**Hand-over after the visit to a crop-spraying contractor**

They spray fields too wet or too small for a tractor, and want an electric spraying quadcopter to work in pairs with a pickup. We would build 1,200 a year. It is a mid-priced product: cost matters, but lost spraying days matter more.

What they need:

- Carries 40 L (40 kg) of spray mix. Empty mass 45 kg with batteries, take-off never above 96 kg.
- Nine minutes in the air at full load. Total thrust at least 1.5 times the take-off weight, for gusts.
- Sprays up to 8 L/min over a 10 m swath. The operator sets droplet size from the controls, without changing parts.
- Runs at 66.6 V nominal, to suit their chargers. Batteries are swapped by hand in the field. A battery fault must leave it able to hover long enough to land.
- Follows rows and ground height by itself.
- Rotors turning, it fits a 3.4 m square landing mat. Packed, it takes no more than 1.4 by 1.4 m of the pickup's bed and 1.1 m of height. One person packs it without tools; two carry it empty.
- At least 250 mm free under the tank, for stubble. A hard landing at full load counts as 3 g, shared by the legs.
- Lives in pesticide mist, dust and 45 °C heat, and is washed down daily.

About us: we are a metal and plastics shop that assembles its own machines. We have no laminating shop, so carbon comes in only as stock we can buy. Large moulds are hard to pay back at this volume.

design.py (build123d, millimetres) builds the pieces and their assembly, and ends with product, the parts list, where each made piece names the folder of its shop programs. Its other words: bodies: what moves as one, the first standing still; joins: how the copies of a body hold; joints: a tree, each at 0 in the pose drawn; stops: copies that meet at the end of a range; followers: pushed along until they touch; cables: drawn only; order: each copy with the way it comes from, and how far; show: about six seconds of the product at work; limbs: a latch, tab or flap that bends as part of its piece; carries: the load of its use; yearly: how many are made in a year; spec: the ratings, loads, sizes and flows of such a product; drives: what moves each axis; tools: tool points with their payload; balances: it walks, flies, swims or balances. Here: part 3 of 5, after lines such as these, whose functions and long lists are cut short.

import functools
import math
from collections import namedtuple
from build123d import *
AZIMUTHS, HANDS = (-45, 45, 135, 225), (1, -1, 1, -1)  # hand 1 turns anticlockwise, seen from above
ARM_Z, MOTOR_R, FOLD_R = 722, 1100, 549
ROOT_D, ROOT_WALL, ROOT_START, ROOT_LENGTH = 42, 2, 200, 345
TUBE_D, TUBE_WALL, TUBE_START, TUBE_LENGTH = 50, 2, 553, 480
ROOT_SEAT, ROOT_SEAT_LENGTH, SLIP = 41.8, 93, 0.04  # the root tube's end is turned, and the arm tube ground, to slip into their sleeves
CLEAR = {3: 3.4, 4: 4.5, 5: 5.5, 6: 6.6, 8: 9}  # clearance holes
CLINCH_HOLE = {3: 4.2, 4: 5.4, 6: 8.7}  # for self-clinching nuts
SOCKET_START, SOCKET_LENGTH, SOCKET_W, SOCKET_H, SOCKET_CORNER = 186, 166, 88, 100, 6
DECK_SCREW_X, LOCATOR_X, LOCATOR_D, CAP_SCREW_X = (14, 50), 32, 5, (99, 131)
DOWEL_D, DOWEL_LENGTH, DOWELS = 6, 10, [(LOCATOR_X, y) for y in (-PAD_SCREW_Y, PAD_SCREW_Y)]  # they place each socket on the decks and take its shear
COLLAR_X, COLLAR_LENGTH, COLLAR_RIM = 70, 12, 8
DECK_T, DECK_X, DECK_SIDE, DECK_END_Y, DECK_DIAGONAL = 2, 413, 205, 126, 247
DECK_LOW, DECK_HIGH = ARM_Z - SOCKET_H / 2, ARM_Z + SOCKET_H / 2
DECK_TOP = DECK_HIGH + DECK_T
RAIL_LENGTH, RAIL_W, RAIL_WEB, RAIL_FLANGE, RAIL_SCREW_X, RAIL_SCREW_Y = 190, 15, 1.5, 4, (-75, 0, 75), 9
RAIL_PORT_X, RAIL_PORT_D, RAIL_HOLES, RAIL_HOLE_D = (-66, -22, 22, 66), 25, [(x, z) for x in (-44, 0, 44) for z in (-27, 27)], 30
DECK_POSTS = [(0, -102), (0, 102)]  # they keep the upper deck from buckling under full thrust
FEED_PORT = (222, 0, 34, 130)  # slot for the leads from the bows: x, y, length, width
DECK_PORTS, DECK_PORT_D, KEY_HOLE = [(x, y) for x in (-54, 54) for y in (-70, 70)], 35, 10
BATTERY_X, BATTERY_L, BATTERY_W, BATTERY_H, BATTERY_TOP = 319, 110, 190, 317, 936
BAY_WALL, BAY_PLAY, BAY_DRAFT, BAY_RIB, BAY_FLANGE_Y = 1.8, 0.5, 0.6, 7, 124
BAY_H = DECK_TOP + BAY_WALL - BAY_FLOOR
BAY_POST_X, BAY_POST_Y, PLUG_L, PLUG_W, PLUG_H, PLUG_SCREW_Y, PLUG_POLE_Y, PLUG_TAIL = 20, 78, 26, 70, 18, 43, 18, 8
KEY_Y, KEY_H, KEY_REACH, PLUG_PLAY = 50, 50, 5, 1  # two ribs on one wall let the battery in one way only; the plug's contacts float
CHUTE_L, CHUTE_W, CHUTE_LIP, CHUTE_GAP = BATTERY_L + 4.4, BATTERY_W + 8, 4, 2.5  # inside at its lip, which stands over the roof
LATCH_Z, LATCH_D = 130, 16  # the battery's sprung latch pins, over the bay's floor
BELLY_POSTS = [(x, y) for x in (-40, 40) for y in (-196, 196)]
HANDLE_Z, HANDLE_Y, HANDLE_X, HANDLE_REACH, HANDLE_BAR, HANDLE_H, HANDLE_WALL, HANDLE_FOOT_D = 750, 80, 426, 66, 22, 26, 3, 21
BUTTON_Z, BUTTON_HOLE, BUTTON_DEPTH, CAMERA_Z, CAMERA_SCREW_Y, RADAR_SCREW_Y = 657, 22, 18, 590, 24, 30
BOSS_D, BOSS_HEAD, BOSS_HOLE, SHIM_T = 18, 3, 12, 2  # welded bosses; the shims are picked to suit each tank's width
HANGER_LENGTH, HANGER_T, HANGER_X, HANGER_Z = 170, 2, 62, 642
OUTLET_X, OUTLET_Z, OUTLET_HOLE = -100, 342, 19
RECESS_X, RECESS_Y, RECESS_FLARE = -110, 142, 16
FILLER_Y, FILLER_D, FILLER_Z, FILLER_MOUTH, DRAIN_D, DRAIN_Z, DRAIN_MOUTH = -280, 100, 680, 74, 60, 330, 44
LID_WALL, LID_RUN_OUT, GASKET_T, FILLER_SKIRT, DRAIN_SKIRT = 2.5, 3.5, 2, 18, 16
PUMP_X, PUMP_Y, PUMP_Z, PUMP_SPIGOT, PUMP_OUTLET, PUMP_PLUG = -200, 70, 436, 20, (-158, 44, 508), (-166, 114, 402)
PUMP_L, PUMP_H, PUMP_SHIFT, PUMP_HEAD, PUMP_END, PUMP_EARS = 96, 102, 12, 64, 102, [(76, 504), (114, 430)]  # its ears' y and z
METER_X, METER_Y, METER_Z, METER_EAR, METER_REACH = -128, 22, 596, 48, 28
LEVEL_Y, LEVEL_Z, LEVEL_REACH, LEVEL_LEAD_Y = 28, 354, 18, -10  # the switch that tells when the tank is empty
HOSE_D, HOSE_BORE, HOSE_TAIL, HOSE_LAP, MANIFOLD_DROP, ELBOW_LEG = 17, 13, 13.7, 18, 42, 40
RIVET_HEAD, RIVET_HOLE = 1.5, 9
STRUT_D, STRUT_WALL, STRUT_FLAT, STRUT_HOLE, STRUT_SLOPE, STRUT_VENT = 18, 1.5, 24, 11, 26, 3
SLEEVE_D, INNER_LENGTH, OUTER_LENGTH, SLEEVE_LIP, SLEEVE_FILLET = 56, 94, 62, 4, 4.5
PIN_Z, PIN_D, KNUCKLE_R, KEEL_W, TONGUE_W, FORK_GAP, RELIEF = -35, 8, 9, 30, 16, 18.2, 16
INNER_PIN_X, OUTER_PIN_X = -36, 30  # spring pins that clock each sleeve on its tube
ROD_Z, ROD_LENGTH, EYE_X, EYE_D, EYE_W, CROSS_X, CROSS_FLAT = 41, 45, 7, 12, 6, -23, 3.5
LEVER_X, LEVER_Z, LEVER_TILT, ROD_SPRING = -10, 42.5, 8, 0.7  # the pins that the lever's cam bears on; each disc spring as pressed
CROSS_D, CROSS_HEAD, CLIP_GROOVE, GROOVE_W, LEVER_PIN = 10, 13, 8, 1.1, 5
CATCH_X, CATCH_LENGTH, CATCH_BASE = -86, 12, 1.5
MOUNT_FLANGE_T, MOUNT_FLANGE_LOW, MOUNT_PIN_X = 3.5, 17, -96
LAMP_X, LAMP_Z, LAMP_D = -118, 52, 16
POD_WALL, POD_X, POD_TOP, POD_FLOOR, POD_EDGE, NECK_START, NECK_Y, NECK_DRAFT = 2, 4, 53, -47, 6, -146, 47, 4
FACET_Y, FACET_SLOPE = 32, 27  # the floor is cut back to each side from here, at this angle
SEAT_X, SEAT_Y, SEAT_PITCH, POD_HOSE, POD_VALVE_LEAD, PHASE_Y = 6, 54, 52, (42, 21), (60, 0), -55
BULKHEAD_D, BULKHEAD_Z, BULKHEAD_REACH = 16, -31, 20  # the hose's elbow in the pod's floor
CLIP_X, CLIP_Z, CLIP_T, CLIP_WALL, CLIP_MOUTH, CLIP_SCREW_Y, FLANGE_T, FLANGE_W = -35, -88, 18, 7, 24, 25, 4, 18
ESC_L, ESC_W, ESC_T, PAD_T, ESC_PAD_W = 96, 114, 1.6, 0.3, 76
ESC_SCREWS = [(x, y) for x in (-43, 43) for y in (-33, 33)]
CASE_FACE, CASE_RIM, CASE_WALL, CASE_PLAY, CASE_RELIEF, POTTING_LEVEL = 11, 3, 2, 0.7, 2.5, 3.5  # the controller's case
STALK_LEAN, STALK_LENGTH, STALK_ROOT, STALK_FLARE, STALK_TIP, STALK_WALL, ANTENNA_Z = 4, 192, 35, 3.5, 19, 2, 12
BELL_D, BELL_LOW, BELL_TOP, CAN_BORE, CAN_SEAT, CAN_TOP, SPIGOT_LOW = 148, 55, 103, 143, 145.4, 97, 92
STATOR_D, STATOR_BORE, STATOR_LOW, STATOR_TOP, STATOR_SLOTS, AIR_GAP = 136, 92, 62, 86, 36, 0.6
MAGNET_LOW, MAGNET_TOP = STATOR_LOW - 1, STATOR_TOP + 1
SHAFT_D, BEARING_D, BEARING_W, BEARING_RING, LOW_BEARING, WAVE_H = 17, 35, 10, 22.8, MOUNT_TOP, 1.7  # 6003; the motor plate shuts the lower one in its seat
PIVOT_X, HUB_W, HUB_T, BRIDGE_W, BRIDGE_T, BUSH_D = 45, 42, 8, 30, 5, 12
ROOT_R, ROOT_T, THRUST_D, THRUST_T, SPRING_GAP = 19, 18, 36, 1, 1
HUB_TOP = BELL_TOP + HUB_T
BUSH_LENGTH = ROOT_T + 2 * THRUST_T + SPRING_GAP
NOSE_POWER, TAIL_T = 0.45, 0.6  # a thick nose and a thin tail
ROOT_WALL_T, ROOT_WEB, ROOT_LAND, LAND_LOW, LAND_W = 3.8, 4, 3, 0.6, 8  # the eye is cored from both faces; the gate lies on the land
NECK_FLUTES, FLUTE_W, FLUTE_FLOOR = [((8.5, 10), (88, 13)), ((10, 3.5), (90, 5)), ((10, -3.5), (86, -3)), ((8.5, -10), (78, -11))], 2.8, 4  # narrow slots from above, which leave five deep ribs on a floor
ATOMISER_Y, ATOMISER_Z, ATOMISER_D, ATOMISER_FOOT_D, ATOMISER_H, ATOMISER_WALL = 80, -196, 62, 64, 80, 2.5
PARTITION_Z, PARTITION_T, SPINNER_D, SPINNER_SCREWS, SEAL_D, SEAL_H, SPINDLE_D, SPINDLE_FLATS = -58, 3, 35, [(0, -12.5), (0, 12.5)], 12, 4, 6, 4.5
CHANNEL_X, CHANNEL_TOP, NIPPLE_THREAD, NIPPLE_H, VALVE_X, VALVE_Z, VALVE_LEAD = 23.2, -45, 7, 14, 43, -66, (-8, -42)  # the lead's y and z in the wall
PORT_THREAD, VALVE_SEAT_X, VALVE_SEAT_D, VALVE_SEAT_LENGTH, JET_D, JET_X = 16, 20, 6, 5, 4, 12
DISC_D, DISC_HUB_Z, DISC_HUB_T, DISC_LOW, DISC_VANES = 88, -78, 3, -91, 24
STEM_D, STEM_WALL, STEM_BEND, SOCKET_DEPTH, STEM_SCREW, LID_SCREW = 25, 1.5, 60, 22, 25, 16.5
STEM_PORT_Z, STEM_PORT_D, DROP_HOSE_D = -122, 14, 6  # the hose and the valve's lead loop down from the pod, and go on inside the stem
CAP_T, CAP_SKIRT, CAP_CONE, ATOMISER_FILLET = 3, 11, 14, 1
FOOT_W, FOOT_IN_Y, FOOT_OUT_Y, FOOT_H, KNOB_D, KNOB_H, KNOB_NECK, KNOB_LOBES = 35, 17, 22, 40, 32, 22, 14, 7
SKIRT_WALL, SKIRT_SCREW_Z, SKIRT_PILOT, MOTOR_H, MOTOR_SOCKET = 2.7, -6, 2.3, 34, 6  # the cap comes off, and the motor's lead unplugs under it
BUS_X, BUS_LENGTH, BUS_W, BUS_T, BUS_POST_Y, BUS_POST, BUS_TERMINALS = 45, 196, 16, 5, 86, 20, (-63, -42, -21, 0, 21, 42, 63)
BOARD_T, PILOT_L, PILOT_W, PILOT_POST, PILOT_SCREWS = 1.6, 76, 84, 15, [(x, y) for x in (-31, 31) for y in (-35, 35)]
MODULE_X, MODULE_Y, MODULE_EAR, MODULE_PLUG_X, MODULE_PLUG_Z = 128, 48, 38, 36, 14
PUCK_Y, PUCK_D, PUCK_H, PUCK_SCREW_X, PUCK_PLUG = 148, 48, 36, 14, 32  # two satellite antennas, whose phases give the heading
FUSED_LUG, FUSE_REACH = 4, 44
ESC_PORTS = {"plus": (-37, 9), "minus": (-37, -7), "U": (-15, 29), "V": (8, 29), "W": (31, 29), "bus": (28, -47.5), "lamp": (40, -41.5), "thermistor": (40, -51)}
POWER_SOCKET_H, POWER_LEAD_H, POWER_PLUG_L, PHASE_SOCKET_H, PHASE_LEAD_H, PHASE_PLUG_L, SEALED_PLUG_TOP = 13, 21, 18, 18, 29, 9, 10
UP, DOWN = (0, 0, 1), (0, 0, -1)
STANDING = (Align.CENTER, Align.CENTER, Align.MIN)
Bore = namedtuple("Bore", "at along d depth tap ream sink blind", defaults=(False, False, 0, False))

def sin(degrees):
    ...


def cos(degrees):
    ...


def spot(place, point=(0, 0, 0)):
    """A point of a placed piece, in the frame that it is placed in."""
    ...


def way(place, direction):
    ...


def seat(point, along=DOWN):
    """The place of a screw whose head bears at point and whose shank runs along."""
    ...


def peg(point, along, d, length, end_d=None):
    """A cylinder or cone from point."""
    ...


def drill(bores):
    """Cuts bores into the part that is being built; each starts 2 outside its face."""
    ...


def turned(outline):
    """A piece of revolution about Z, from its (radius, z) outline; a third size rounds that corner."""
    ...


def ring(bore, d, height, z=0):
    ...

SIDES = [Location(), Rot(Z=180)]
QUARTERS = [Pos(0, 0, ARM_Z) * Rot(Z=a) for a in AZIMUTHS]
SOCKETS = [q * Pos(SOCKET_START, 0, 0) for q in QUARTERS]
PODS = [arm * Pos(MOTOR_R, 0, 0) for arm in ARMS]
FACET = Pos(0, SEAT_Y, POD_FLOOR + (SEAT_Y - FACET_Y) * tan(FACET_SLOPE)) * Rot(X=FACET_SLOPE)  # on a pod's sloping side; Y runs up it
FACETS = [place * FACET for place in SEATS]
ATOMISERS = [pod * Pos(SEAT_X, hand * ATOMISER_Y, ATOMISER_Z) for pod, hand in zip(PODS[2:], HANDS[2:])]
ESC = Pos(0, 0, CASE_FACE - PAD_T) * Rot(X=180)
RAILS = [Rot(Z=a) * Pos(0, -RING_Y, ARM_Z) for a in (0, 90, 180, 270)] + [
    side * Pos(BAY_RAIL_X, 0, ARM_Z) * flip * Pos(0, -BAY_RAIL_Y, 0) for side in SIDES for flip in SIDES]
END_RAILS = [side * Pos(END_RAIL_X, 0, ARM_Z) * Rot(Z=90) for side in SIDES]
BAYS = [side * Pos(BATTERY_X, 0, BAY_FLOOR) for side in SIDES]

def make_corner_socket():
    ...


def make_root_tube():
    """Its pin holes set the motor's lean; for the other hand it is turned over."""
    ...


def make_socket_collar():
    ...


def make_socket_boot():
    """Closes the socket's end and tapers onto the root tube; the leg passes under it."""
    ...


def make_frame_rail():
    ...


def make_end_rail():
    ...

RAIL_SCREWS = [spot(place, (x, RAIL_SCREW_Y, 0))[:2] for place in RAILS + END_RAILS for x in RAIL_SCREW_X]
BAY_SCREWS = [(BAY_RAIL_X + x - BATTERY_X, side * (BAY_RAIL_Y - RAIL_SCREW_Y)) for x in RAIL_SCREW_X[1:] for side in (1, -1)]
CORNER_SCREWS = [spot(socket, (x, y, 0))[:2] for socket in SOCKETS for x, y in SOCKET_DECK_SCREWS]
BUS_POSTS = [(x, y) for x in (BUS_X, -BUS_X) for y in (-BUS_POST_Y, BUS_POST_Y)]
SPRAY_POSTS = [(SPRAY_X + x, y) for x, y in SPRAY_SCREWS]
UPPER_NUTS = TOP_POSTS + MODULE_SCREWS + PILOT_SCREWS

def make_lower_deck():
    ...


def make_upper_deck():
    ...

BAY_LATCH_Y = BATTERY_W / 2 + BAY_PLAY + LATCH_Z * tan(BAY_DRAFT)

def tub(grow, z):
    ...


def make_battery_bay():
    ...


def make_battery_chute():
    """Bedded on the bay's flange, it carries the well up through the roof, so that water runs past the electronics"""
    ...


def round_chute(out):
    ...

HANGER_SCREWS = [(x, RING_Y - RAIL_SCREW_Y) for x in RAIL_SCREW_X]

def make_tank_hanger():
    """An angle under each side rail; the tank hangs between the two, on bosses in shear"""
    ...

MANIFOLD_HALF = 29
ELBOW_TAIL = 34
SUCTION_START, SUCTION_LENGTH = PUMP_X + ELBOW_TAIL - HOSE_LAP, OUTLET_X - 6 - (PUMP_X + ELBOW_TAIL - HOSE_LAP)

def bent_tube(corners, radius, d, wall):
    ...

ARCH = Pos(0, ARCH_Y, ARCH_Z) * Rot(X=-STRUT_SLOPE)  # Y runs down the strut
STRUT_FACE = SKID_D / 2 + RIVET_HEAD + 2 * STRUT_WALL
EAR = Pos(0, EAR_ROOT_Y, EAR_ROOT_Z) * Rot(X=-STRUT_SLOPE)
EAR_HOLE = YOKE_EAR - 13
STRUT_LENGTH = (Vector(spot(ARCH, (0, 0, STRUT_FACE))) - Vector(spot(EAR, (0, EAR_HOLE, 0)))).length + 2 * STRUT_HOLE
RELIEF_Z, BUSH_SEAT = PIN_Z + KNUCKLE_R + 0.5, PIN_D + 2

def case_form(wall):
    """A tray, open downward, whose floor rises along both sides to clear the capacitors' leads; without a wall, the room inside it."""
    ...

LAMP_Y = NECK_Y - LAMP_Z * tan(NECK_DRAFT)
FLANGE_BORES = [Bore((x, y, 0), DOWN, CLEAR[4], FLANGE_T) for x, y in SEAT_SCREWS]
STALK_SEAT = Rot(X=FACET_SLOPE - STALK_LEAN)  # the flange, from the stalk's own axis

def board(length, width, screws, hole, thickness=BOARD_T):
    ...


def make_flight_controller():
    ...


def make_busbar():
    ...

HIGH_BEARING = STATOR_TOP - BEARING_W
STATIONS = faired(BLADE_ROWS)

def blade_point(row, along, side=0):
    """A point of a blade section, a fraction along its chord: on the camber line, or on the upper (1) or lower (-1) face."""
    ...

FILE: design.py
def blade_section(row):
    steps = [1, 0.8, 0.6, 0.4, 0.22, 0.09, 0.02]
    points = [blade_point(row, s, 1) for s in steps] + [blade_point(row, 0)] + [blade_point(row, s, -1) for s in steps[::-1]]
    spans = [s ** NOSE_POWER for s in steps]
    return Wire([Edge.make_spline(points, parameters=[1 - s for s in spans] + [1] + [1 + s for s in spans[::-1]]), Edge.make_line(points[-1], points[0])])


@functools.cache
def blade_skin():
    return Solid.make_loft([blade_section(row) for row in STATIONS])


@functools.cache
def camber_face():
    """The mould parts on it; it runs on past the blade's edges."""
    def line(row):
        parts = [0, 0.3, 0.7, 1]
        return Wire([Edge.make_spline([blade_point(row, part + (2 * part - 1) * (0.2 + 1 / row[2])) for part in parts], parameters=parts)])
    _, lead, chord, *rest = STATIONS[0]
    root, tip = [(span, lead + 5, chord + 10, *rest) for span in (-60, -45, -30, -15)], [tuple(1.5 * b - 0.5 * a for a, b in zip(*STATIONS[-2:]))]
    return Shell.make_loft([line(row) for row in root + STATIONS + tip]).face()


def root_pockets(side):
    """Four in each face of a blade's eye, beside and behind the bush; toward the tip, the neck's ribs run through."""
    with BuildPart() as pockets:
        with BuildPart(mode=Mode.PRIVATE) as pocket:
            for z, draft in ((ROOT_T / 2, 0.12), (ROOT_WEB / 2, 0)):
                with BuildSketch(Plane.XY.offset(side * z)) as section:
                    Circle(ROOT_R - ROOT_WALL_T + draft)
                    Circle(BUSH_D / 2 + ROOT_WALL_T - draft, mode=Mode.SUBTRACT)
                    for angle in (-60, 60):
                        split(bisect_by=Plane((0, 0, 0), z_dir=(cos(angle), sin(angle), 0)).offset(1.2 - draft))
                    fillet(section.vertices(), 2)
            loft(ruled=True)
        with PolarLocations(0, 4, start_angle=90, angular_range=240):
            add(pocket.part)
    return pockets.part


def neck_flutes(grow=0):
    with BuildPart() as flutes:
        with BuildSketch(Plane.XY.offset(ROOT_T / 2 + 1)):
            for start, end in NECK_FLUTES:
                SlotArc(Edge.make_line(start, end), FLUTE_W + grow)
        extrude(amount=-ROOT_T, taper=1)
        eye = peg((0, 0, -ROOT_T / 2), UP, 2 * (ROOT_R - ROOT_WALL_T) + grow, ROOT_T)
        add(Pos(0, 0, FLUTE_FLOOR - grow) * (blade_skin() + eye), mode=Mode.INTERSECT)
    return flutes.part


@functools.cache
def make_anticlockwise_blade():
    """One moulding, eye included."""
    half, bore = ROOT_T / 2, BUSH_D / 2
    with BuildPart() as blade:
        add([blade_skin(), turned([(0, -half), (ROOT_R - 0.2, -half), (ROOT_R, 0), (ROOT_R - 0.2, half), (0, half)])])
        with Locations((-ROOT_R - 0.2, 0, -LAND_LOW)):
            Box(2, LAND_W, ROOT_LAND, align=(Align.MIN, Align.CENTER, Align.MIN))
        add([root_pockets(1), root_pockets(-1), neck_flutes(), turned([(0, -half), (bore + 0.09, -half), (bore, 0), (bore + 0.09, half), (0, half)])], mode=Mode.SUBTRACT)
    return blade.part


def other_hand(piece):
    with BuildPart() as mirrored:
        add(piece)
        mirror(about=Plane.XZ, mode=Mode.REPLACE)
    return mirrored.part


def make_clockwise_blade():
    return other_hand(make_anticlockwise_blade())


# Atomiser
STEM_SOCKET = STEM_D / 2 + 3
STEM_CRANK = (ATOMISER_Y - SEAT_Y) / sin(FACET_SLOPE)
STEM_PATH = [spot(FACET, (0, 0, -FLANGE_T)), spot(FACET, (0, 0, -STEM_CRANK)), (0, ATOMISER_Y, ATOMISER_Z + CAP_T)]
KNOB_Z, FOOT_GRIP = -FLANGE_T - STEM_SCREW, 0.3
STEM_BORES = [Bore(spot(FACET, (0, -STEM_D / 2, KNOB_Z)), way(FACET, (0, 1, 0)), CLEAR[5], STEM_D), Bore((0, ATOMISER_Y - STEM_D / 2, ATOMISER_Z + CAP_T + LID_SCREW), (0, 1, 0), 3.3, 3),
              Bore((0, ATOMISER_Y - STEM_D / 2, STEM_PORT_Z), (0, 1, 0), STEM_PORT_D, 6)]
FOOT_BORES = [Bore((0, -FOOT_IN_Y, KNOB_Z), (0, 1, 0), CLEAR[5], FOOT_IN_Y + FOOT_OUT_Y)]
SKIRT_BORES = [Bore((0, side * (ATOMISER_D / 2 + SKIRT_WALL), SKIRT_SCREW_Z), (0, -side, 0), 3.2, SKIRT_WALL + 0.5) for side in (1, -1)]
LID_BORES = [Bore((0, -STEM_SOCKET, CAP_T + LID_SCREW), (0, 1, 0), CLEAR[4], 4)]


def make_atomiser_stem():
    with BuildPart() as stem:
        add(bent_tube(STEM_PATH, STEM_BEND, STEM_D, STEM_WALL))
        drill(STEM_BORES)
    return stem.part


def stem_socket(z, side, r):
    """The outline of a socket for the stem, from its floor at z."""
    mouth = z + side * SOCKET_DEPTH
    return [(r + 0.1, z), (r - 0.3, mouth), (STEM_D / 2 + 0.8, mouth), (STEM_D / 2 + 0.3, mouth - side), (STEM_D / 2 + 0.05, z), (STEM_D / 2 - 2, z)]


def foot_cores(grow=0):
    """The block is cored out on both sides of its screw"""
    return [peg((x, FOOT_OUT_Y - 7, 0), DOWN, 7 + grow, FOOT_H - FLANGE_T + grow, 6 + grow) for x in (-9.5, 9.5)]


@functools.cache
def stem_foot_moulding():
    """A clamp block of a rubbery plastic, so that the atomiser swings away from a knock; the knob squeezes it on the stem."""
    with BuildPart() as foot:
        with BuildSketch():
            with Locations((0, (FOOT_OUT_Y - FOOT_IN_Y) / 2)):
                RectangleRounded(FOOT_W, FOOT_IN_Y + FOOT_OUT_Y, 9)
        extrude(amount=-FOOT_H, taper=0.6)
        with BuildSketch():
            RectangleRounded(SEAT_PITCH + FLANGE_W, FLANGE_W, 7)
        extrude(amount=-FLANGE_T, taper=1)
        add([peg((0, 0, -FLANGE_T), DOWN, STEM_D + 0.1, FOOT_H - FLANGE_T, STEM_D + 0.7), peg((0, 0, 0), DOWN, STEM_D - 4.4, FLANGE_T, STEM_D - 4)], mode=Mode.SUBTRACT)
        add([peg(b.at, DOWN, b.d, FLANGE_T, b.d + 0.2) for b in FLANGE_BORES], mode=Mode.SUBTRACT)
        add(foot_cores(), mode=Mode.SUBTRACT)
    return foot.part


def make_stem_foot():
    with BuildPart() as foot:
        add(stem_foot_moulding())
        drill(FOOT_BORES)
    return foot.part


def atomiser_cap_moulding():
    """A skirt over the housing, and a hollow cone up to the stem's socket."""
    r = ATOMISER_D / 2
    return turned([(r + 0.35, 0), (r + 0.45, -CAP_SKIRT), (r + SKIRT_WALL + 0.1, -CAP_SKIRT), (r + SKIRT_WALL - 0.1, 1.5), (STEM_SOCKET - 0.1, CAP_CONE, CAP_T), *stem_socket(CAP_T, 1, STEM_SOCKET)[1:],
                   (STEM_D / 2 - 2, 0), (STEM_SOCKET - 0.5, 0), (STEM_SOCKET - 0.2, CAP_CONE - CAP_T, ATOMISER_FILLET), (r - 1.6, 1.3, ATOMISER_FILLET), (r - 1.5, 0)])


def make_atomiser_cap():
    with BuildPart() as cap:
        add(atomiser_cap_moulding())
        drill(LID_BORES + SKIRT_BORES)
    return cap.part


HOUSING_BORES = [Bore((CHANNEL_X, 0, CHANNEL_TOP), DOWN, 6, NIPPLE_THREAD, tap=True), Bore((VALVE_X, 0, VALVE_Z), (-1, 0, 0), 8, PORT_THREAD, tap=True),
                 Bore((ATOMISER_D / 2, *VALVE_LEAD), (-1, 0, 0), 3, 5), Bore((-ATOMISER_FOOT_D / 2, 0, PARTITION_Z + 1.6), (1, 0, 0), 3, 6)] + [  # a weep hole for what passes the seal
    Bore((0, side * ATOMISER_D / 2, SKIRT_SCREW_Z), (0, -side, 0), SKIRT_PILOT, 6) for side in (1, -1)]


def valve_core():
    """The valve's bore: across the channel, into the seat of its nose, and on as the jet into the wet chamber"""
    floor, mouth = VALVE_SEAT_X - VALVE_SEAT_LENGTH, JET_X - 1
    return Pos(0, 0, VALVE_Z) * Rot(Y=90) * turned([(0, mouth), (JET_D / 2, mouth), (JET_D / 2, floor), (VALVE_SEAT_D / 2, floor), (VALVE_SEAT_D / 2, VALVE_SEAT_X),
                                                    (3.4, VALVE_SEAT_X + 0.7), (3.4, VALVE_X + 40), (0, VALVE_X + 40)])


def valve_relief():
    """It cores the wall out above the valve's boss, where the channel stands behind it"""
    return peg((ATOMISER_D / 2 - 1.6, 0, PARTITION_Z + 1), (1, 0, 0), 8, 5, 8.4)


@functools.cache
def atomiser_housing_moulding():
    """The motor's room above a partition, the wet chamber below it, and a channel beside the motor down to the valve."""
    r, foot, low, under, pocket = ATOMISER_D / 2, ATOMISER_FOOT_D / 2, -ATOMISER_H, PARTITION_Z - PARTITION_T, PARTITION_Z - SEAL_H
    with BuildPart() as housing:
        add(turned([(r - 0.05, 0), (r + 0.05, -CAP_SKIRT - 1), (foot, low), (foot - ATOMISER_WALL, low), (foot - ATOMISER_WALL - 0.6, under, ATOMISER_FILLET), (SEAL_D / 2 + 2.4, under, ATOMISER_FILLET),
                    (SEAL_D / 2 + 2.2, pocket - 2), (SPINDLE_D / 2 + 1, pocket - 2), (SPINDLE_D / 2 + 1, pocket), (SEAL_D / 2, pocket), (SEAL_D / 2, PARTITION_Z), (r - ATOMISER_WALL - 0.3, PARTITION_Z, ATOMISER_FILLET), (r - ATOMISER_WALL + 0.3, 0)]))
        with BuildSketch(Plane.XY.offset(PARTITION_Z)):  # pads for the cap's screws
            with GridLocations(1, ATOMISER_D - 6.6, 1, 2):
                RectangleRounded(7, 3.6, 1)
        extrude(amount=-PARTITION_Z - 0.5, taper=0.5)
        for z, amount, x0, width in ((PARTITION_Z, CHANNEL_TOP - PARTITION_Z, CHANNEL_X - 5, 10), (under, VALVE_Z - 6.5 - under, JET_X, 13)):
            with BuildSketch(Plane.XY.offset(z)):
                with Locations((x0, 0)):
                    RectangleRounded(r - x0, width, 4, align=(Align.MIN, Align.CENTER))
            extrude(amount=amount, taper=0.6)
        add(valve_relief(), mode=Mode.SUBTRACT)
        add(peg((r - 2, 0, VALVE_Z), (1, 0, 0), 14, VALVE_X - r + 2, 13.4))
        add([peg((CHANNEL_X, 0, CHANNEL_TOP), DOWN, 5, CHANNEL_TOP - VALVE_Z, 4.6), valve_core()], mode=Mode.SUBTRACT)
        add([peg((x, y, PARTITION_Z), DOWN, CLEAR[3], PARTITION_T) for x, y in SPINNER_SCREWS], mode=Mode.SUBTRACT)
    return housing.part


def make_atomiser_housing():
    with BuildPart() as housing:
        add(atomiser_housing_moulding())
        drill(HOUSING_BORES)
    return housing.part


DISC_RIM_Z = DISC_LOW + 3


def make_atomiser_disc():
    """A well that catches the liquid, and vanes that throw it off the rim; two flats on the shaft drive it."""
    r, under = DISC_D / 2, DISC_HUB_Z - DISC_HUB_T
    with BuildPart() as disc:
        add(turned([(0, DISC_HUB_Z), (0, under), (6.5, under), (7, DISC_LOW), (24, DISC_LOW), (30, DISC_RIM_Z), (r, DISC_RIM_Z), (r, DISC_RIM_Z + 2.2),
                    (29.4, DISC_RIM_Z + 2.2), (23.4, DISC_LOW + 2.2), (9.2, DISC_LOW + 2.2), (8.7, DISC_HUB_Z)]))
        with BuildSketch(Plane.XY.offset(DISC_RIM_Z + 2.2)):
            with PolarLocations(r - 6.5, DISC_VANES):
                Rectangle(12, 1.4)
        extrude(amount=2.5)
        with BuildSketch(Plane.XY.offset(under)):
            Circle(SPINDLE_D / 2 + 0.08)
            Rectangle(2 * SPINDLE_D, SPINDLE_FLATS + 0.16, mode=Mode.INTERSECT)
        extrude(amount=DISC_HUB_T, mode=Mode.SUBTRACT)
    return disc.part


# Standard parts
SOCKET_KEYS, TERMINAL_WASHER = {3: 2, 4: 2.5, 5: 3, 6: 4, 8: 5}, 1.2


def keyed(outline, key, top, depth):
    with BuildPart() as screw:
        add(turned(outline))
        with BuildSketch(Plane.XY.offset(top)):
            RegularPolygon(key / 2, 6, major_radius=False)
        extrude(amount=-depth, mode=Mode.SUBTRACT)
    return screw.part


def shank(d, length):
    return [(0, -length), (0.4 * d, -length), (d / 2, 0.1 * d - length)]


def make_cap_screw(d, length):
    """ISO 4762"""
    r = {4: 7, 5: 8.5, 6: 10}[d] / 2
    return keyed(shank(d, length) + [(d / 2, 0), (r, 0), (r, 0.9 * d), (r - 0.1 * d, d), (0, d)], d - 1, d, d / 2)


def make_button_screw(d, length):
    """ISO 7380"""
    r, h = {3: 5.7, 4: 7.6, 5: 9.5, 6: 10.5, 8: 14}[d] / 2, 0.55 * d
    return keyed(shank(d, length) + [(d / 2, 0), (r, 0), (r, 0.15 * h), (0.85 * r, 0.55 * h), (0.5 * r, h), (0, h)], SOCKET_KEYS[d], h, 0.6 * h)


def make_sunk_screw(d, length):
    """ISO 10642"""
    return keyed(shank(d, length) + [(d / 2, -0.62 * d), (1.12 * d, 0), (0, 0)], SOCKET_KEYS[d], 0, 0.4 * d)


def make_terminal_screw():
    """With its captive spring washer, pressed flat."""
    with BuildPart() as screw:
        add([Pos(0, 0, TERMINAL_WASHER) * make_cap_screw(5, 8), ring(4.9, 10, TERMINAL_WASHER)])
    return screw.part


def make_tapping_screw(length, d=4.2):
    r, h, key = {2.9: (2.75, 2.4, 2), 4.2: (4, 3.5, 3)}[d]
    return keyed([(0, -length), (0.4, -length), (d / 2, 0.8 * d - length), (d / 2, 0), (r, 0), (r, 0.6 * h), (0.65 * r, h), (0, h)], key, h, 0.6 * h)


def hexagon(flats, height, bore=0, z=0):
    with BuildPart() as prism:
        with BuildSketch(Plane.XY.offset(z)):
            RegularPolygon(flats / 2, 6, major_radius=False)
            if bore:
                Circle(bore / 2, mode=Mode.SUBTRACT)
        extrude(amount=height)
    return prism.part


def make_locknut(d):
    """ISO 10511"""
    flats, nut, whole = {4: (7, 3.2, 5), 5: (8, 4.7, 6.2), 6: (10, 5.2, 7)}[d]
    with BuildPart() as locknut:
        add([hexagon(flats, nut, d), turned([(d / 2, nut), (0.47 * flats, nut), (0.4 * flats, whole), (d / 2, whole)])])
    return locknut.part


def make_clinch_nut(d):
    body, height = {3: (6.3, 1.5), 4: (7.9, 2), 6: (11, 4)}[d]
    return turned([(d / 2, -0.9), (CLINCH_HOLE[d] / 2, -0.9), (CLINCH_HOLE[d] / 2, 0), (body / 2, 0), (body / 2, height), (d / 2, height)])


def make_standoff(d, length, stud=6):
    with BuildPart() as post:
        add(hexagon({3: 5.5, 4: 7}[d], length))
        add(peg((0, 0, length), DOWN, d, min(10, length - 2)), mode=Mode.SUBTRACT)
        add(peg((0, 0, 0), DOWN if stud else UP, d, stud or 10), mode=Mode.ADD if stud else Mode.SUBTRACT)
    return post.part


def make_spring_pin(length):
    """ISO 8752; its outer end is z = 0."""
    r = LOCATOR_D / 2
    return turned([(r - 1, 0), (r - 1, -length), (r - 0.3, -length), (r, 0.8 - length), (r, 0)])


def make_rivet_nut():
    """Setting swells it behind the wall; it is drawn straight"""
    return turned([(0, -19), (RIVET_HOLE / 2, -19), (RIVET_HOLE / 2, 0), (6.5, 0), (6.5, RIVET_HEAD), (3.6, RIVET_HEAD), (3.6, -6), (3, -6), (3, -17.5), (0, -17.5)])


def make_fold_pin():
    """ISO 7379"""
    return keyed(shank(6, 11) + [(3, -2.6), (2.3, -2.6), (2.3, 0), (PIN_D / 2 - 0.02, 0), (PIN_D / 2 - 0.02, KEEL_W), (6.5, KEEL_W), (6.5, KEEL_W + 5.5), (0, KEEL_W + 5.5)], 4, KEEL_W + 5.5, 3.3)


def make_eye_bolt():
    """DIN 444, about its eye."""
    with BuildPart() as bolt:
        Sphere(EYE_D / 2, rotation=(90, 0, 0))
        Box(EYE_D, EYE_W, EYE_D, mode=Mode.INTERSECT)
        add(turned(shank(5, ROD_LENGTH) + [(2.5, 0), (0, 0)]))
        drill([Bore((0, -EYE_W / 2, 0), (0, 1, 0), LEVER_PIN + 0.06, EYE_W)])
    return bolt.part


def make_rod_spring():
    """Pressed down from 0.95 high."""
    return turned([(2.6, 0), (2.6, 0.6), (6, ROD_SPRING), (6, ROD_SPRING - 0.6)])


def make_fold_bush():
    return turned([(PIN_D / 2 + 0.02, -6.5), (PIN_D / 2 + 0.7, -6.5), (BUSH_SEAT / 2, -5.7), (BUSH_SEAT / 2, 0), (7.5, 0), (7.5, 1), (PIN_D / 2 + 0.02, 1)])


def make_e_clip():
    """DIN 6799"""
    with BuildPart() as clip:
        with BuildSketch():
            Circle(8)
            Circle(CLIP_GROOVE / 2, mode=Mode.SUBTRACT)
            Rectangle(9, 7, align=(Align.MIN, Align.CENTER), mode=Mode.SUBTRACT)
        extrude(amount=1)
    return clip.part


def make_wave_washer():
    def crests(radius):
        rise = (WAVE_H - 0.4) / 2
        return Edge.make_spline([(radius * cos(a), radius * sin(a), rise + rise * cos(3 * a)) for a in range(0, 360, 10)], periodic=True)
    with BuildPart() as washer:
        extrude(Face.make_surface_from_curves(crests(14.5), crests(17.3)), amount=0.4, dir=UP)
    return washer.part


def make_disc_spring():
    """DIN 2093 C 25, pressed down from 1.6 high"""
    return turned([(12.5, 0), (12.5, 0.7), (6.1, SPRING_GAP), (6.1, SPRING_GAP - 0.7)])


def make_o_ring():
    with BuildPart() as o_ring:
        Torus(8 + 1.25, 1.25)
    return o_ring.part


def make_arm_tube():
    with BuildPart() as tube:
        add(ring(TUBE_D - 2 * TUBE_WALL, TUBE_D - SLIP, TUBE_LENGTH))
        drill([Bore((-TUBE_D / 2, 0, x - TUBE_START), (1, 0, 0), LOCATOR_D, 4) for x in (FOLD_R + OUTER_PIN_X, MOTOR_R + MOUNT_PIN_X)])
    return tube.part


# Bought units
def case(length, width, height, corner, z=0):
    with BuildPart() as box:
        with BuildSketch(Plane.XY.offset(z)):
            RectangleRounded(length, width, corner)
        extrude(amount=height)
        fillet(box.edges().group_by(Axis.Z)[-1], min(corner / 2, height / 3))
    return box.part


def make_stator():
    """Slotted laminations with their end windings"""
    with BuildPart() as stator:
        with BuildSketch(Plane.XY.offset(STATOR_LOW)):
            Circle(STATOR_D / 2)
            Circle(STATOR_BORE / 2, mode=Mode.SUBTRACT)
            with PolarLocations(STATOR_D / 2, STATOR_SLOTS, start_angle=5):
                Rectangle(5, 2.5, mode=Mode.SUBTRACT)
        extrude(amount=STATOR_TOP - STATOR_LOW)
        with BuildSketch(Plane.XY.offset(STATOR_LOW - 5)):
            with PolarLocations(58.5, STATOR_SLOTS):
                RectangleRounded(13, 8, 2)
        extrude(amount=STATOR_TOP - STATOR_LOW + 10)
    return stator.part


def make_magnet_ring():
    return ring(STATOR_D + 2 * AIR_GAP, CAN_BORE - 0.06, MAGNET_TOP - MAGNET_LOW, MAGNET_LOW)


def make_battery():
    """Its foot tapers with the bay; its head, with the grip, stands out of the top cover."""
    top = BAY_RIB + BATTERY_H
    with BuildPart() as battery:
        add([tub(0, BAY_RIB), case(BATTERY_L, BATTERY_W, top - BAY_H, 10, BAY_H)])
        with BuildSketch(Plane.XY.offset(top)):
            with Locations((-30, 0), (30, 0)):
                RectangleRounded(30, 130, 8)
        extrude(amount=-32, mode=Mode.SUBTRACT)
        with Locations((0, 0, top)):
            Box(8, BATTERY_W, 6, mode=Mode.SUBTRACT)
        Box(PLUG_L + 2 * PLUG_PLAY, PLUG_W + 2 * PLUG_PLAY, PLUG_H, align=STANDING, mode=Mode.SUBTRACT)
        with BuildSketch(Plane.XY.offset(BAY_RIB)):  # the pocket's lead-in
            Rectangle(PLUG_L + 2 * PLUG_PLAY + 4, PLUG_W + 2 * PLUG_PLAY + 4)
        extrude(amount=3, taper=45, mode=Mode.SUBTRACT)
        with Locations((BATTERY_L / 2, 0, 0)), GridLocations(1, 2 * KEY_Y, 1, 2):
            Box(2 * KEY_REACH + 1, 5, KEY_H + 2, align=STANDING, mode=Mode.SUBTRACT)
        add([peg((0, side * (BATTERY_W / 2 - 1), LATCH_Z), (0, side, 0), LATCH_D - 1, BAY_LATCH_Y + BAY_WALL + 1 - BATTERY_W / 2) for side in (1, -1)])
    return battery.part


def make_battery_plug():
    with BuildPart() as plug:
        add([case(PLUG_L, PLUG_W, PLUG_H, 4), case(PLUG_L, 2 * PLUG_SCREW_Y + 12, 6, 2)])
        add([peg((0, y, 0), DOWN, d, PLUG_TAIL) for y, d in ((-PLUG_POLE_Y, 12), (0, 8), (PLUG_POLE_Y, 12))])
        drill([Bore((0, y, 0), UP, 4, 5) for y in (-PLUG_SCREW_Y, PLUG_SCREW_Y)])
    return plug.part


def make_lug():
    """Its barrel points along X."""
    with BuildPart() as lug:
        with BuildSketch():
            SlotCenterPoint((4.5, 0), (0, 0), 11)
            Circle(2.65, mode=Mode.SUBTRACT)
        extrude(amount=1.5)
        add(peg((9, 0, 4.5), (1, 0, 0), 9, 15))
    return lug.part


def make_fused_lug():
    with BuildPart() as lug:
        add([make_lug(), peg((9, 0, 4.5), (1, 0, 0), 11, FUSE_REACH - 9)])
    return lug.part


def make_satellite_antenna():
    with BuildPart() as puck:
        Cylinder(PUCK_D / 2, PUCK_H, align=STANDING)
        fillet(puck.edges().group_by(Axis.Z)[-1], 10)
        add(peg((0, 0, 8), (1, 0, 0), 8, PUCK_PLUG))
        drill([Bore((x, 0, 0), UP, 4, 6) for x in (-PUCK_SCREW_X, PUCK_SCREW_X)])
    return puck.part


def make_insulator():
    with BuildPart() as post:
        add(hexagon(18, BUS_POST))
        drill([Bore((0, 0, 0), UP, 6, 9), Bore((0, 0, BUS_POST), DOWN, 6, 9)])
    return post.part


def make_damper():
    return turned([(0, -6), (2, -6), (2, 0), (7.5, 0), (7.5, PILOT_POST), (2, PILOT_POST), (2, PILOT_POST - 5), (0, PILOT_POST - 5)])


def make_module(height, plugs):
    """A cased receiver or radio with two screw ears"""
    with BuildPart() as module:
        add([case(2 * MODULE_EAR - 14, 56, height, 6), case(2 * MODULE_EAR + 12, 16, 3, 3)] + [peg((0, y, MODULE_PLUG_Z), (-1, 0, 0), 8, MODULE_PLUG_X) for y in plugs])
        drill([Bore((x, 0, 3), DOWN, CLEAR[4], 3) for x in (-MODULE_EAR, MODULE_EAR)])
    return module.part


def make_camera():
    with BuildPart() as camera:
        add([case(2 * CAMERA_SCREW_Y + 18, 54, 8, 5), case(40, 40, 24, 5), turned([(0, 20), (11, 20), (11, 31), (8.5, 31), (8.5, 29), (0, 30)])])
        add([Pos(x, 0, 0) * case(5, 46, 27, 2) for x in (-CAMERA_SCREW_Y - 6, CAMERA_SCREW_Y + 6)] + [peg((0, 0, 0), DOWN, 8, PLUG_TAIL)])
        drill([Bore((x, 0, 0), UP, 4, 6) for x in (-CAMERA_SCREW_Y, CAMERA_SCREW_Y)])
    return camera.part


def make_radar():
    with BuildPart() as radar:
        add([case(2 * RADAR_SCREW_Y + 22, 48, 11, 6), Pos(-14, 0, 0) * case(40, 38, 18, 8), peg((24, 0, 0), UP, 20, 16), peg((0, 0, 0), DOWN, 8, PLUG_TAIL)])
        drill([Bore((x, 0, 0), UP, 4, 6) for x in (-RADAR_SCREW_Y, RADAR_SCREW_Y)])
    return radar.part


def make_power_button():
    r = BUTTON_HOLE / 2
    return turned([(0, -BUTTON_DEPTH), (r, -BUTTON_DEPTH), (r, 0), (r + 3, 0), (r + 3, 6), (r + 1, 9), (r - 2, 9), (r - 2, 7.5), (0, 8)])


PUMP_FOOT = RECESS_X - BOSS_HEAD - PUMP_X
O_RING_Y = 21


def make_left_pump():
    """About the manifold's centre: inlet spigot, head with its outlet, ribbed motor case with its gland, and a bracket for two screws."""
    x, y, z = Vector(PUMP_OUTLET) - Vector(PUMP_X, 0, PUMP_Z)
    r, face, lying = PUMP_SPIGOT / 2, MANIFOLD_HALF + 0.5, Pos(PUMP_SHIFT, 0, 0) * Rot(X=-90)
    ears = [(ear_y, ear_z - PUMP_Z) for ear_y, ear_z in PUMP_EARS]
    with BuildPart() as pump:
        add([lying * case(PUMP_L, PUMP_H, PUMP_HEAD - face, 12, face), lying * case(PUMP_L - 8, PUMP_H - 8, PUMP_END - PUMP_HEAD - 4, 12, PUMP_HEAD)])
        add([lying * Pos(0, rib, 0) * Solid.make_box(PUMP_L - 28, 4, 5, Plane((14 - PUMP_L / 2, -2, PUMP_END - 5))) for rib in range(-32, 17, 12)])
        add(Rot(X=-90) * turned([(0, 14), (r - 0.6, 14), (r, 15), (r, O_RING_Y - 1.7), (8, O_RING_Y - 1.7), (8, O_RING_Y + 1.7), (r, O_RING_Y + 1.7), (r, 40), (0, 40)]))
        with BuildSketch(Plane.YZ.offset(PUMP_FOOT)):
            for ear in ears:
                SlotCenterPoint([(a + b) / 2 for a, b in zip(ear, (ears[0][0], 0))], ear, 20)
        extrude(amount=-4)
        with Locations((PUMP_FOOT, ears[0][0], 10)):
            Box(PUMP_FOOT - PUMP_L / 2, 18, 50, align=(Align.MAX, Align.CENTER, Align.CENTER))
        add([peg((x, y, 30), UP, 24, z - 38), peg((x, y, 30), UP, 14, z - 30), peg(Vector(PUMP_PLUG) - Vector(PUMP_X, 0, PUMP_Z), (0, -1, 0), 13, 20)])
        add([Rot(X=-90) * turned([(0, 13), (6, 13), (6, 36), (34, 36), (34, 56), (15, 56), (15, 86), (0, 86)]), peg((x, y, 4), UP, 6, z), peg((0, y, 8), (1, 0, 0), 7, x + 4)], mode=Mode.SUBTRACT)
        add(peg((0, 85, 0), (0, 1, 0), 6.04, 10), mode=Mode.SUBTRACT)
        drill([Bore((PUMP_FOOT, *ear), (-1, 0, 0), CLEAR[6], 4) for ear in ears])
    return pump.part


def make_right_pump():
    with BuildPart() as pump:
        add(make_left_pump())
        mirror(about=Plane.XZ, mode=Mode.REPLACE)
    return pump.part

def make_pump_rotor():
    """With the wobble plate that works the diaphragms"""
    with BuildPart() as rotor:
        add(turned([(0, 46), (5, 46), (5, 55.8), (14, 55.8), (14, 85.8), (3, 85.8), (3, 94.9), (0, 94.9)]))
        with Locations((0, 0, 46)):
            Cylinder(22, 4, rotation=(6, 0, 0))
    return rotor.part


def make_flow_meter():
    """Two channels side by side, about their middle"""
    back = RECESS_X - BOSS_HEAD - METER_X
    with BuildPart() as meter:
        with Locations((back, 0, 0)):
            Box(4, 2 * METER_EAR + 18, 22, align=(Align.MAX, Align.CENTER, Align.CENTER))
        add([peg((back, y, 0), (-1, 0, 0), 38, 30) for y in (-METER_Y, METER_Y)] + [Pos(back - 14, 0, -10) * case(26, 2 * METER_Y, 20, 4)] + [peg((0, y, -METER_REACH), UP, 14, 2 * METER_REACH) for y in (-METER_Y, METER_Y)])
        add(peg((0, 0, 0), UP, 8, METER_REACH))
        drill([Bore((0, y, -METER_REACH), UP, 6, 2 * METER_REACH) for y in (-METER_Y, METER_Y)] + [Bore((back, y, 0), (-1, 0, 0), CLEAR[6], 4) for y in (-METER_EAR, METER_EAR)])
    return meter.part


def make_suction_filter():
    """An angle body between the two hoses; its bowl unscrews downward."""
    with BuildPart() as body:
        add([turned([(0, -24), (12, -24), (14, -22), (14, -14), (15.5, -14), (15.5, 12), (9.5, 16), (9.5, ELBOW_LEG - HOSE_LAP), (HOSE_TAIL / 2, ELBOW_LEG - HOSE_LAP), (HOSE_TAIL / 2, ELBOW_LEG), (0, ELBOW_LEG)]),
             peg((0, 0, 0), (1, 0, 0), HOSE_TAIL, ELBOW_TAIL)])
        add([peg((0, 0, -21), UP, 23, 31), peg((0, 0, 0), UP, 10, ELBOW_LEG), peg((0, 0, 0), (1, 0, 0), 9.6, ELBOW_TAIL)], mode=Mode.SUBTRACT)
    return body.part


def make_tank_boss():
    r = BOSS_HOLE / 2
    return turned([(0, -13), (r - 1, -13), (r - 0.05, -12), (r - 0.05, 0), (BOSS_D / 2, 0), (BOSS_D / 2, BOSS_HEAD), (3, BOSS_HEAD), (3, -10.5), (0, -10.5)])


def make_level_switch():
    r = BOSS_HOLE / 2
    return turned([(0, -14), (r - 2, -10), (r, -8), (r, 0), (9, 0), (9, 4), (r, 4), (r, LEVEL_REACH), (0, LEVEL_REACH)])


def make_tank_outlet():
    return turned([(5, -8), (OUTLET_HOLE / 2, -8), (OUTLET_HOLE / 2, 0), (12, 0), (12, 6), (HOSE_TAIL / 2, 6), (HOSE_TAIL / 2, 6 + HOSE_LAP), (5, 6 + HOSE_LAP)])


def make_breather():
    return turned([(1.5, -2), (8, -2), (8, 0), (6.1, 0), (6.1, LID_WALL), (9, LID_WALL), (9, LID_WALL + 2), (1.5, LID_WALL + 4)])


def make_grommet(hole, bore, panel):
    r = hole / 2
    return turned([(bore / 2, -2), (r + 1.8, -2), (r + 2.5, -1), (r + 2.5, 0), (r, 0), (r, panel), (r + 1.4, panel), (r + 0.2, panel + 2), (bore / 2, panel + 2)])


def make_edge_trim():
    """Runs round a deck's slot"""
    length, width = FEED_PORT[2:]
    with BuildPart() as trim:
        for lap, z, height in ((2.5, -1.5, 1.5), (0, 0, DECK_T), (1.2, DECK_T, 1.5)):
            with BuildSketch(Plane.XY.offset(z)):
                RectangleRounded(length + 2 * lap, width + 2 * lap, 10 + lap)
                RectangleRounded(length - 4, width - 4, 8, mode=Mode.SUBTRACT)
            extrude(amount=height)
    return trim.part


def make_window_seal():
    """Squeezed between the chute and the roof's edge."""
    with BuildPart() as seal:
        for out, z, height in ((CHUTE_GAP + 0.2, -6, 6), (CHUTE_GAP + 2, 0, 1.5)):
            with BuildSketch(Plane.XY.offset(z)):
                add(round_chute(out))
                add(round_chute(-1.2), mode=Mode.SUBTRACT)
            extrude(amount=height)
    return seal.part


def make_tube_bush():
    """The leads slide over it as the arm folds"""
    r = ROOT_D / 2 - ROOT_WALL
    return turned([(r - 2, -8), (r - 0.6, -8), (r + 0.03, -7), (r + 0.03, 0), (r + 1.4, 0), (r + 1.4, 2), (r - 0.5, 2), (r - 2, 0.5)])


POWER_POLES = [(*ESC_PORTS[pole], d) for pole, d in (("plus", 8), ("minus", 7))]  # unlike, so that it mates one way only
POWER_MIDDLE = Pos(*[(a + b) / 2 for a, b in zip(ESC_PORTS["plus"], ESC_PORTS["minus"])])


def make_power_socket():
    with BuildPart() as socket:
        add(POWER_MIDDLE * case(POWER_PLUG_L - 2, 28, POWER_SOCKET_H, 1.5))
        drill([Bore((x, y, POWER_SOCKET_H), DOWN, d, 10, sink=d + 1) for x, y, d in POWER_POLES])
    return socket.part


def make_power_plug():
    with BuildPart() as plug:
        add([POWER_MIDDLE * case(POWER_PLUG_L, 28, 14, 3, POWER_SOCKET_H)] + [peg((x, y, POWER_SOCKET_H), DOWN, d + 0.04, 9) for x, y, d in POWER_POLES])
    return plug.part


def make_phase_socket():
    return turned([(0, 0), (4.5, 0), (4.5, PHASE_SOCKET_H), (3.4, PHASE_SOCKET_H), (3, PHASE_SOCKET_H - 0.4), (3, 5), (0, 5)])


def make_phase_plug():
    with BuildPart() as plug:
        add([turned([(0, 6), (3.02, 6), (3.02, PHASE_SOCKET_H), (5, PHASE_SOCKET_H), (5, PHASE_LEAD_H + 4.5), (0, PHASE_LEAD_H + 4.5)]), peg((0, 0, PHASE_LEAD_H), (0, 1, 0), 7, PHASE_PLUG_L)])
    return plug.part


def make_potting():
    """Poured into the upturned case, it flows round the board and its parts"""
    with BuildPart() as resin:
        add(case_form(0))
        split(bisect_by=Plane.XY.offset(POTTING_LEVEL))
        rooms = [board(ESC_L, ESC_W, [], 0, ESC_T), Pos(0, 0, -PAD_T) * board(ESC_L, ESC_PAD_W, [], 0, PAD_T), POWER_MIDDLE * case(POWER_PLUG_L - 2, 28, POWER_SOCKET_H, 1.5, ESC_T)]
        rooms += [peg((*at, ESC_T), UP, 5.7, 1.7) for at in ESC_SCREWS] + [peg((*ESC_PORTS[phase], ESC_T), UP, 9, PHASE_SOCKET_H) for phase in "UVW"]
        add([ESC * room for room in rooms], mode=Mode.SUBTRACT)
    return resin.part


def make_bulkhead_elbow():
    """About the pod's floor; its upper port points along X"""
    high, r = BULKHEAD_Z - POD_FLOOR, BULKHEAD_D / 2
    with BuildPart() as elbow:
        add([turned([(0, -14), (r - 1, -14), (r - 1, -9), (r, -9), (r, POD_WALL), (r + 2, POD_WALL), (r + 2, POD_WALL + 3), (r - 1, POD_WALL + 3), (r - 1, high + 5), (0, high + 5)]), peg((0, 0, high), (1, 0, 0), 13, BULKHEAD_REACH)])
        add([peg((0, 0, -14), UP, 5, high + 17), peg((0, 0, high), (1, 0, 0), 4.6, BULKHEAD_REACH), peg((0, 0, -14), UP, DROP_HOSE_D, 12), peg((BULKHEAD_REACH, 0, high), (-1, 0, 0), 8, 12)], mode=Mode.SUBTRACT)
    return elbow.part


def make_lamp():
    """A lens rod that shines to both sides."""
    r, end = LAMP_D / 2 - 0.05, LAMP_Y + 0.5
    return turned([(0, -end - 1.5), (r - 2, -end - 1.2), (r, -end), (r, end), (r - 2, end + 1.2), (0, end + 1.5)])


def make_antenna():
    r = STALK_ROOT / 2 - STALK_WALL - 0.05
    return turned([(0, -164), (4, -164), (4, -2 * ANTENNA_Z), (r + STALK_FLARE - 0.3, -2 * ANTENNA_Z), (r + STALK_FLARE, -ANTENNA_Z), (0, -ANTENNA_Z)])


def make_atomiser_motor():
    with BuildPart() as motor:
        add(turned([(SPINDLE_D / 2 + 0.02, 0), (SPINNER_D / 2, 0), (SPINNER_D / 2, MOTOR_H), (4.5, MOTOR_H), (4.5, MOTOR_H + MOTOR_SOCKET), (0, MOTOR_H + MOTOR_SOCKET), (0, 30), (8.5, 30), (8.5, 6), (SPINDLE_D / 2 + 0.02, 6)]))
        drill([Bore((x, y, 0), UP, 3, 6) for x, y in SPINNER_SCREWS])
    return motor.part


SPINDLE_STEP = DISC_HUB_Z - DISC_HUB_T - PARTITION_Z


def make_atomiser_rotor():
    with BuildPart() as rotor:
        add(turned([(0, SPINDLE_STEP - 6), (2, SPINDLE_STEP - 6), (2, SPINDLE_STEP), (SPINDLE_D / 2, SPINDLE_STEP), (SPINDLE_D / 2, 6.1), (8, 6.1), (8, 29.9), (0, 29.9)]))
        with BuildSketch(Plane.XY.offset(SPINDLE_STEP)):
            with GridLocations(1, SPINDLE_FLATS + 2, 1, 2):
                Rectangle(SPINDLE_D, 2)
        extrude(amount=DISC_HUB_T, mode=Mode.SUBTRACT)
    return rotor.part


def make_valve():
    """Takes the liquid in at its neck, and lets it out through its nose, which seals in the seat."""
    nose, r = VALVE_SEAT_X - VALVE_X, VALVE_SEAT_D / 2 - 0.05
    return turned([(0, nose - 4.4), (r - 0.4, nose - 4.4), (r, nose - 4), (r, nose), (2.2, nose), (2.2, -PORT_THREAD), (4, -PORT_THREAD), (4, 0), (12, 0), (12, 12), (8, 12), (8, 16), (0, 16)])


def make_star_knob():
    """DIN 6336 K"""
    with BuildPart() as knob:
        add(turned([(0, 12), (2.5, 12), (2.5, 0), (KNOB_NECK / 2, 0), (KNOB_NECK / 2, 9), (KNOB_D / 2, 12), (KNOB_D / 2, KNOB_H - 3), (KNOB_D / 2 - 4, KNOB_H), (0, KNOB_H)]))
        with PolarLocations(KNOB_D / 2 + 2, KNOB_LOBES):
            Cylinder(5, KNOB_H, align=STANDING, mode=Mode.SUBTRACT)
    return knob.part


def make_hose_nipple():
    r = DROP_HOSE_D / 2
    return turned([(2, -NIPPLE_THREAD), (3, -NIPPLE_THREAD), (3, 0), (4.8, 0), (4.8, NIPPLE_H - 3), (4.2, NIPPLE_H - 3), (4.2, NIPPLE_H), (r, NIPPLE_H), (r, 3), (2, 3)])


def make_stem_grommet():
    """About the stem's axis; it lies on the tube's curve."""
    with BuildPart() as grommet:
        for d, bore in ((STEM_PORT_D + 4, STEM_D), (STEM_PORT_D, STEM_D - 2 * STEM_WALL - 1)):
            add(peg((0, 0, 0), (0, -1, 0), d, STEM_D) & ring(bore, STEM_D + 2.4, STEM_D, -STEM_D / 2))
        add(peg((0, 0, 0), (0, -1, 0), STEM_PORT_D - 2, STEM_D), mode=Mode.SUBTRACT)
    return grommet.part


def each(frames, piece, places=(Location(),)):
    """A copy at each place, in each frame."""
    return [frame * place * piece for frame in frames for place in places]


def down(points, z):
    return [Pos(x, y, z) for x, y in points]


def up(points, z):
    return [Pos(x, y, z) * Rot(X=180) for x, y in points]


ALONG_X, ACROSS_X = Rot(Y=90), Location(Plane.YZ)  # a piece's Z along X; the second keeps its Y upright
TUBS = [spot(bay, (x, y, 0))[:2] for bay in BAYS for x, y in BAY_SCREWS]
HANGERS = [spot(side, (x, y, 0))[:2] for side in SIDES for x, y in HANGER_SCREWS]
LOW_RAIL_SCREWS, TOP_RAIL_SCREWS = ([p for p in RAIL_SCREWS if all(math.dist(p, q) > 1 for q in longer)] for longer in (HANGERS, TUBS))
BUSBARS = [Pos(x, 0, DECK_LOW + BUS_POST) for x in (BUS_X, -BUS_X)]
LUG_HEADINGS = (-25, 205, 0, 180, 180, 155, 25)  # front right, rear right, both batteries, spray board, rear left, front left
LUGS = [bar * Pos(0, y, BUS_T) * Rot(Z=a) for bar in BUSBARS for y, a in zip(BUS_TERMINALS, LUG_HEADINGS)]
STRUT = ARCH * Pos(0, STRUT_HOLE - STRUT_LENGTH / 2, STRUT_FACE - STRUT_WALL) * Rot(Z=90)
STRUT_SEATS = [EAR * Pos(0, EAR_HOLE, -2 * STRUT_WALL) * Rot(X=180), ARCH * Pos(0, 0, STRUT_FACE)]
HANDLES = [side * Pos(HANDLE_X, 0, HANDLE_Z) for side in SIDES]
PUMPS = Pos(PUMP_X, 0, PUMP_Z)
FILLER_CAP = Pos(0, FILLER_Y, FILLER_Z + 0.85 * GASKET_T)
CROSS_PIN = Pos(CROSS_X, 0, ROD_Z) * Rot(X=90)
ROD_SEAT = seat((CROSS_X - CROSS_FLAT, 0, ROD_Z), (1, 0, 0))
CATCH = Pos(CATCH_X, 0, SLEEVE_D / 2) * ACROSS_X
PHASE_LANDS = [ESC * Pos(*ESC_PORTS[phase], ESC_T) for phase in "UVW"]
BULKHEADS = [pod * Pos(POD_HOSE[0], hand * POD_HOSE[1], POD_FLOOR) * Rot(Z=180) for pod, hand in zip(PODS[2:], HANDS[2:])]
STALKS = [place * STALK_SEAT.inverse() for place in FACETS[:2]]
LID_SEATS = [pod * Rot(Z=90 - 90 * hand) for pod, hand in zip(ATOMISERS, HANDS[2:])]
BEARINGS = [Pos(0, 0, z) for z in (LOW_BEARING, HIGH_BEARING)]
BLADE_STACK = HUB_TOP + BUSH_LENGTH
HOSE_CLIPS = [Pos(PUMP_X, 0, z) for z in (OUTLET_Z + ELBOW_LEG - 12, PUMP_Z - MANIFOLD_DROP + 6)] + [Pos(x, 0, OUTLET_Z) * ALONG_X for x in (SUCTION_START + 7, OUTLET_X - 18)]

if __name__ == "__main__":
    assembly = Compound(children=[
        Pos(0, 0, DECK_LOW - DECK_T) * make_lower_deck(),  # Lower deck-1
        Pos(0, 0, DECK_HIGH) * make_upper_deck(),  # Upper deck-1
        *each(down(BELLY_POSTS, DECK_LOW) + up(UPPER_NUTS, DECK_HIGH), make_clinch_nut(4)),  # Deck nut
        *each(up(SPRAY_POSTS, DECK_HIGH), make_clinch_nut(3)),  # Board nut
        *each(down(DECK_PORTS, DECK_HIGH), make_grommet(DECK_PORT_D, 29, DECK_T)),  # Deck grommet
        *each([Pos(x, 0, z) for z in (DECK_LOW - DECK_T, DECK_HIGH) for x in (FEED_PORT[0], -FEED_PORT[0])], make_edge_trim()),  # Edge trim
        *each(down(DECK_POSTS, DECK_LOW), make_standoff(4, SOCKET_H, 0)),  # Deck standoff
        *each(up(DECK_POSTS, DECK_LOW - DECK_T) + down(DECK_POSTS, DECK_TOP), make_button_screw(4, 10)),  # Deck screw
        *each(RAILS, make_frame_rail()),  # Frame rail
        *each(RAILS[1:4:2], make_grommet(RAIL_PORT_D, 19, RAIL_WEB), [Pos(x, 0, 0) * Rot(X=-90) for x in RAIL_PORT_X[1:3]]),  # Rail grommet
        *each(END_RAILS, make_end_rail()),  # End rail
        *each(SOCKETS, make_corner_socket()),  # Corner socket
        *each([quarter * Rot(X=90 - 90 * hand) for quarter, hand in zip(QUARTERS, HANDS)], make_root_tube(), [Pos(ROOT_START, 0, 0)]),  # Root tube
        *each(QUARTERS, make_tube_bush(), [seat((ROOT_START, 0, 0), (1, 0, 0)), seat((ROOT_START + ROOT_LENGTH, 0, 0), (-1, 0, 0))]),  # Tube bush
        *each(SOCKETS, make_spring_pin(10), [Pos(LOCATOR_X, 0, ROOT_D / 2 - ROOT_WALL + 9)]),  # Locating pin
        *each(SOCKETS, peg((0, 0, DECK_T), DOWN, DOWEL_D, DOWEL_LENGTH), up(DOWELS, -SOCKET_H / 2) + down(DOWELS, SOCKET_H / 2)),  # Deck dowel
        *each(SOCKETS, make_socket_collar(), [Pos(COLLAR_X, 0, 0) * ACROSS_X]),  # Socket collar
        *each(SOCKETS, make_socket_boot(), [Pos(SOCKET_LENGTH, 0, 0) * ACROSS_X]),  # Socket boot
        *each(up(CORNER_SCREWS, DECK_LOW - DECK_T) + down(CORNER_SCREWS, DECK_TOP), make_button_screw(6, 10)),  # Socket screw
        *each(up(LOW_RAIL_SCREWS, DECK_LOW - DECK_T) + down(TOP_RAIL_SCREWS, DECK_TOP), make_button_screw(4, 6)),  # Rail screw
        *each(SIDES, make_tank_hanger()),  # Tank hanger
        *each(up(HANGERS, DECK_LOW - DECK_T - HANGER_T), make_button_screw(4, 8)),  # Hanger screw
        *each(BAYS, make_battery_bay()),  # Battery bay
        *each(BAYS, make_battery_chute(), [Pos(0, 0, BAY_H)]),  # Battery chute
        *each(BAYS, make_button_screw(4, 10), down(BAY_SCREWS, BAY_H + BAY_WALL)),  # Bay screw
        *each(BAYS, make_battery_plug()),  # Battery plug
        *each(BAYS, make_button_screw(4, 6), up([(0, -PLUG_SCREW_Y), (0, PLUG_SCREW_Y)], -BAY_WALL)),  # Plug screw
        *each(BAYS, make_battery()),  # Battery
        *each(down(BUS_POSTS, DECK_LOW), make_insulator()),  # Insulator
        *each(up(BUS_POSTS, DECK_LOW - DECK_T), make_button_screw(6, 10)),  # Insulator screw
        *each(BUSBARS, make_busbar()),  # Busbar
        *each(down(BUS_POSTS, DECK_LOW + BUS_POST + BUS_T), make_button_screw(6, 12)),  # Busbar screw
        *each(LUGS[:FUSED_LUG] + LUGS[FUSED_LUG + 1:], make_lug()),  # Cable lug
        LUGS[FUSED_LUG] * make_fused_lug(),  # Fused lug-1
        *each(LUGS, make_terminal_screw(), [Pos(0, 0, 1.5)]),  # Terminal screw
        *each(down(PILOT_SCREWS, DECK_TOP), make_damper()),  # Damper
        Pos(0, 0, DECK_TOP + PILOT_POST) * make_flight_controller(),  # Flight controller-1
        *each(down(PILOT_SCREWS, DECK_TOP + PILOT_POST + BOARD_T), make_button_screw(4, 6)),  # Damper screw
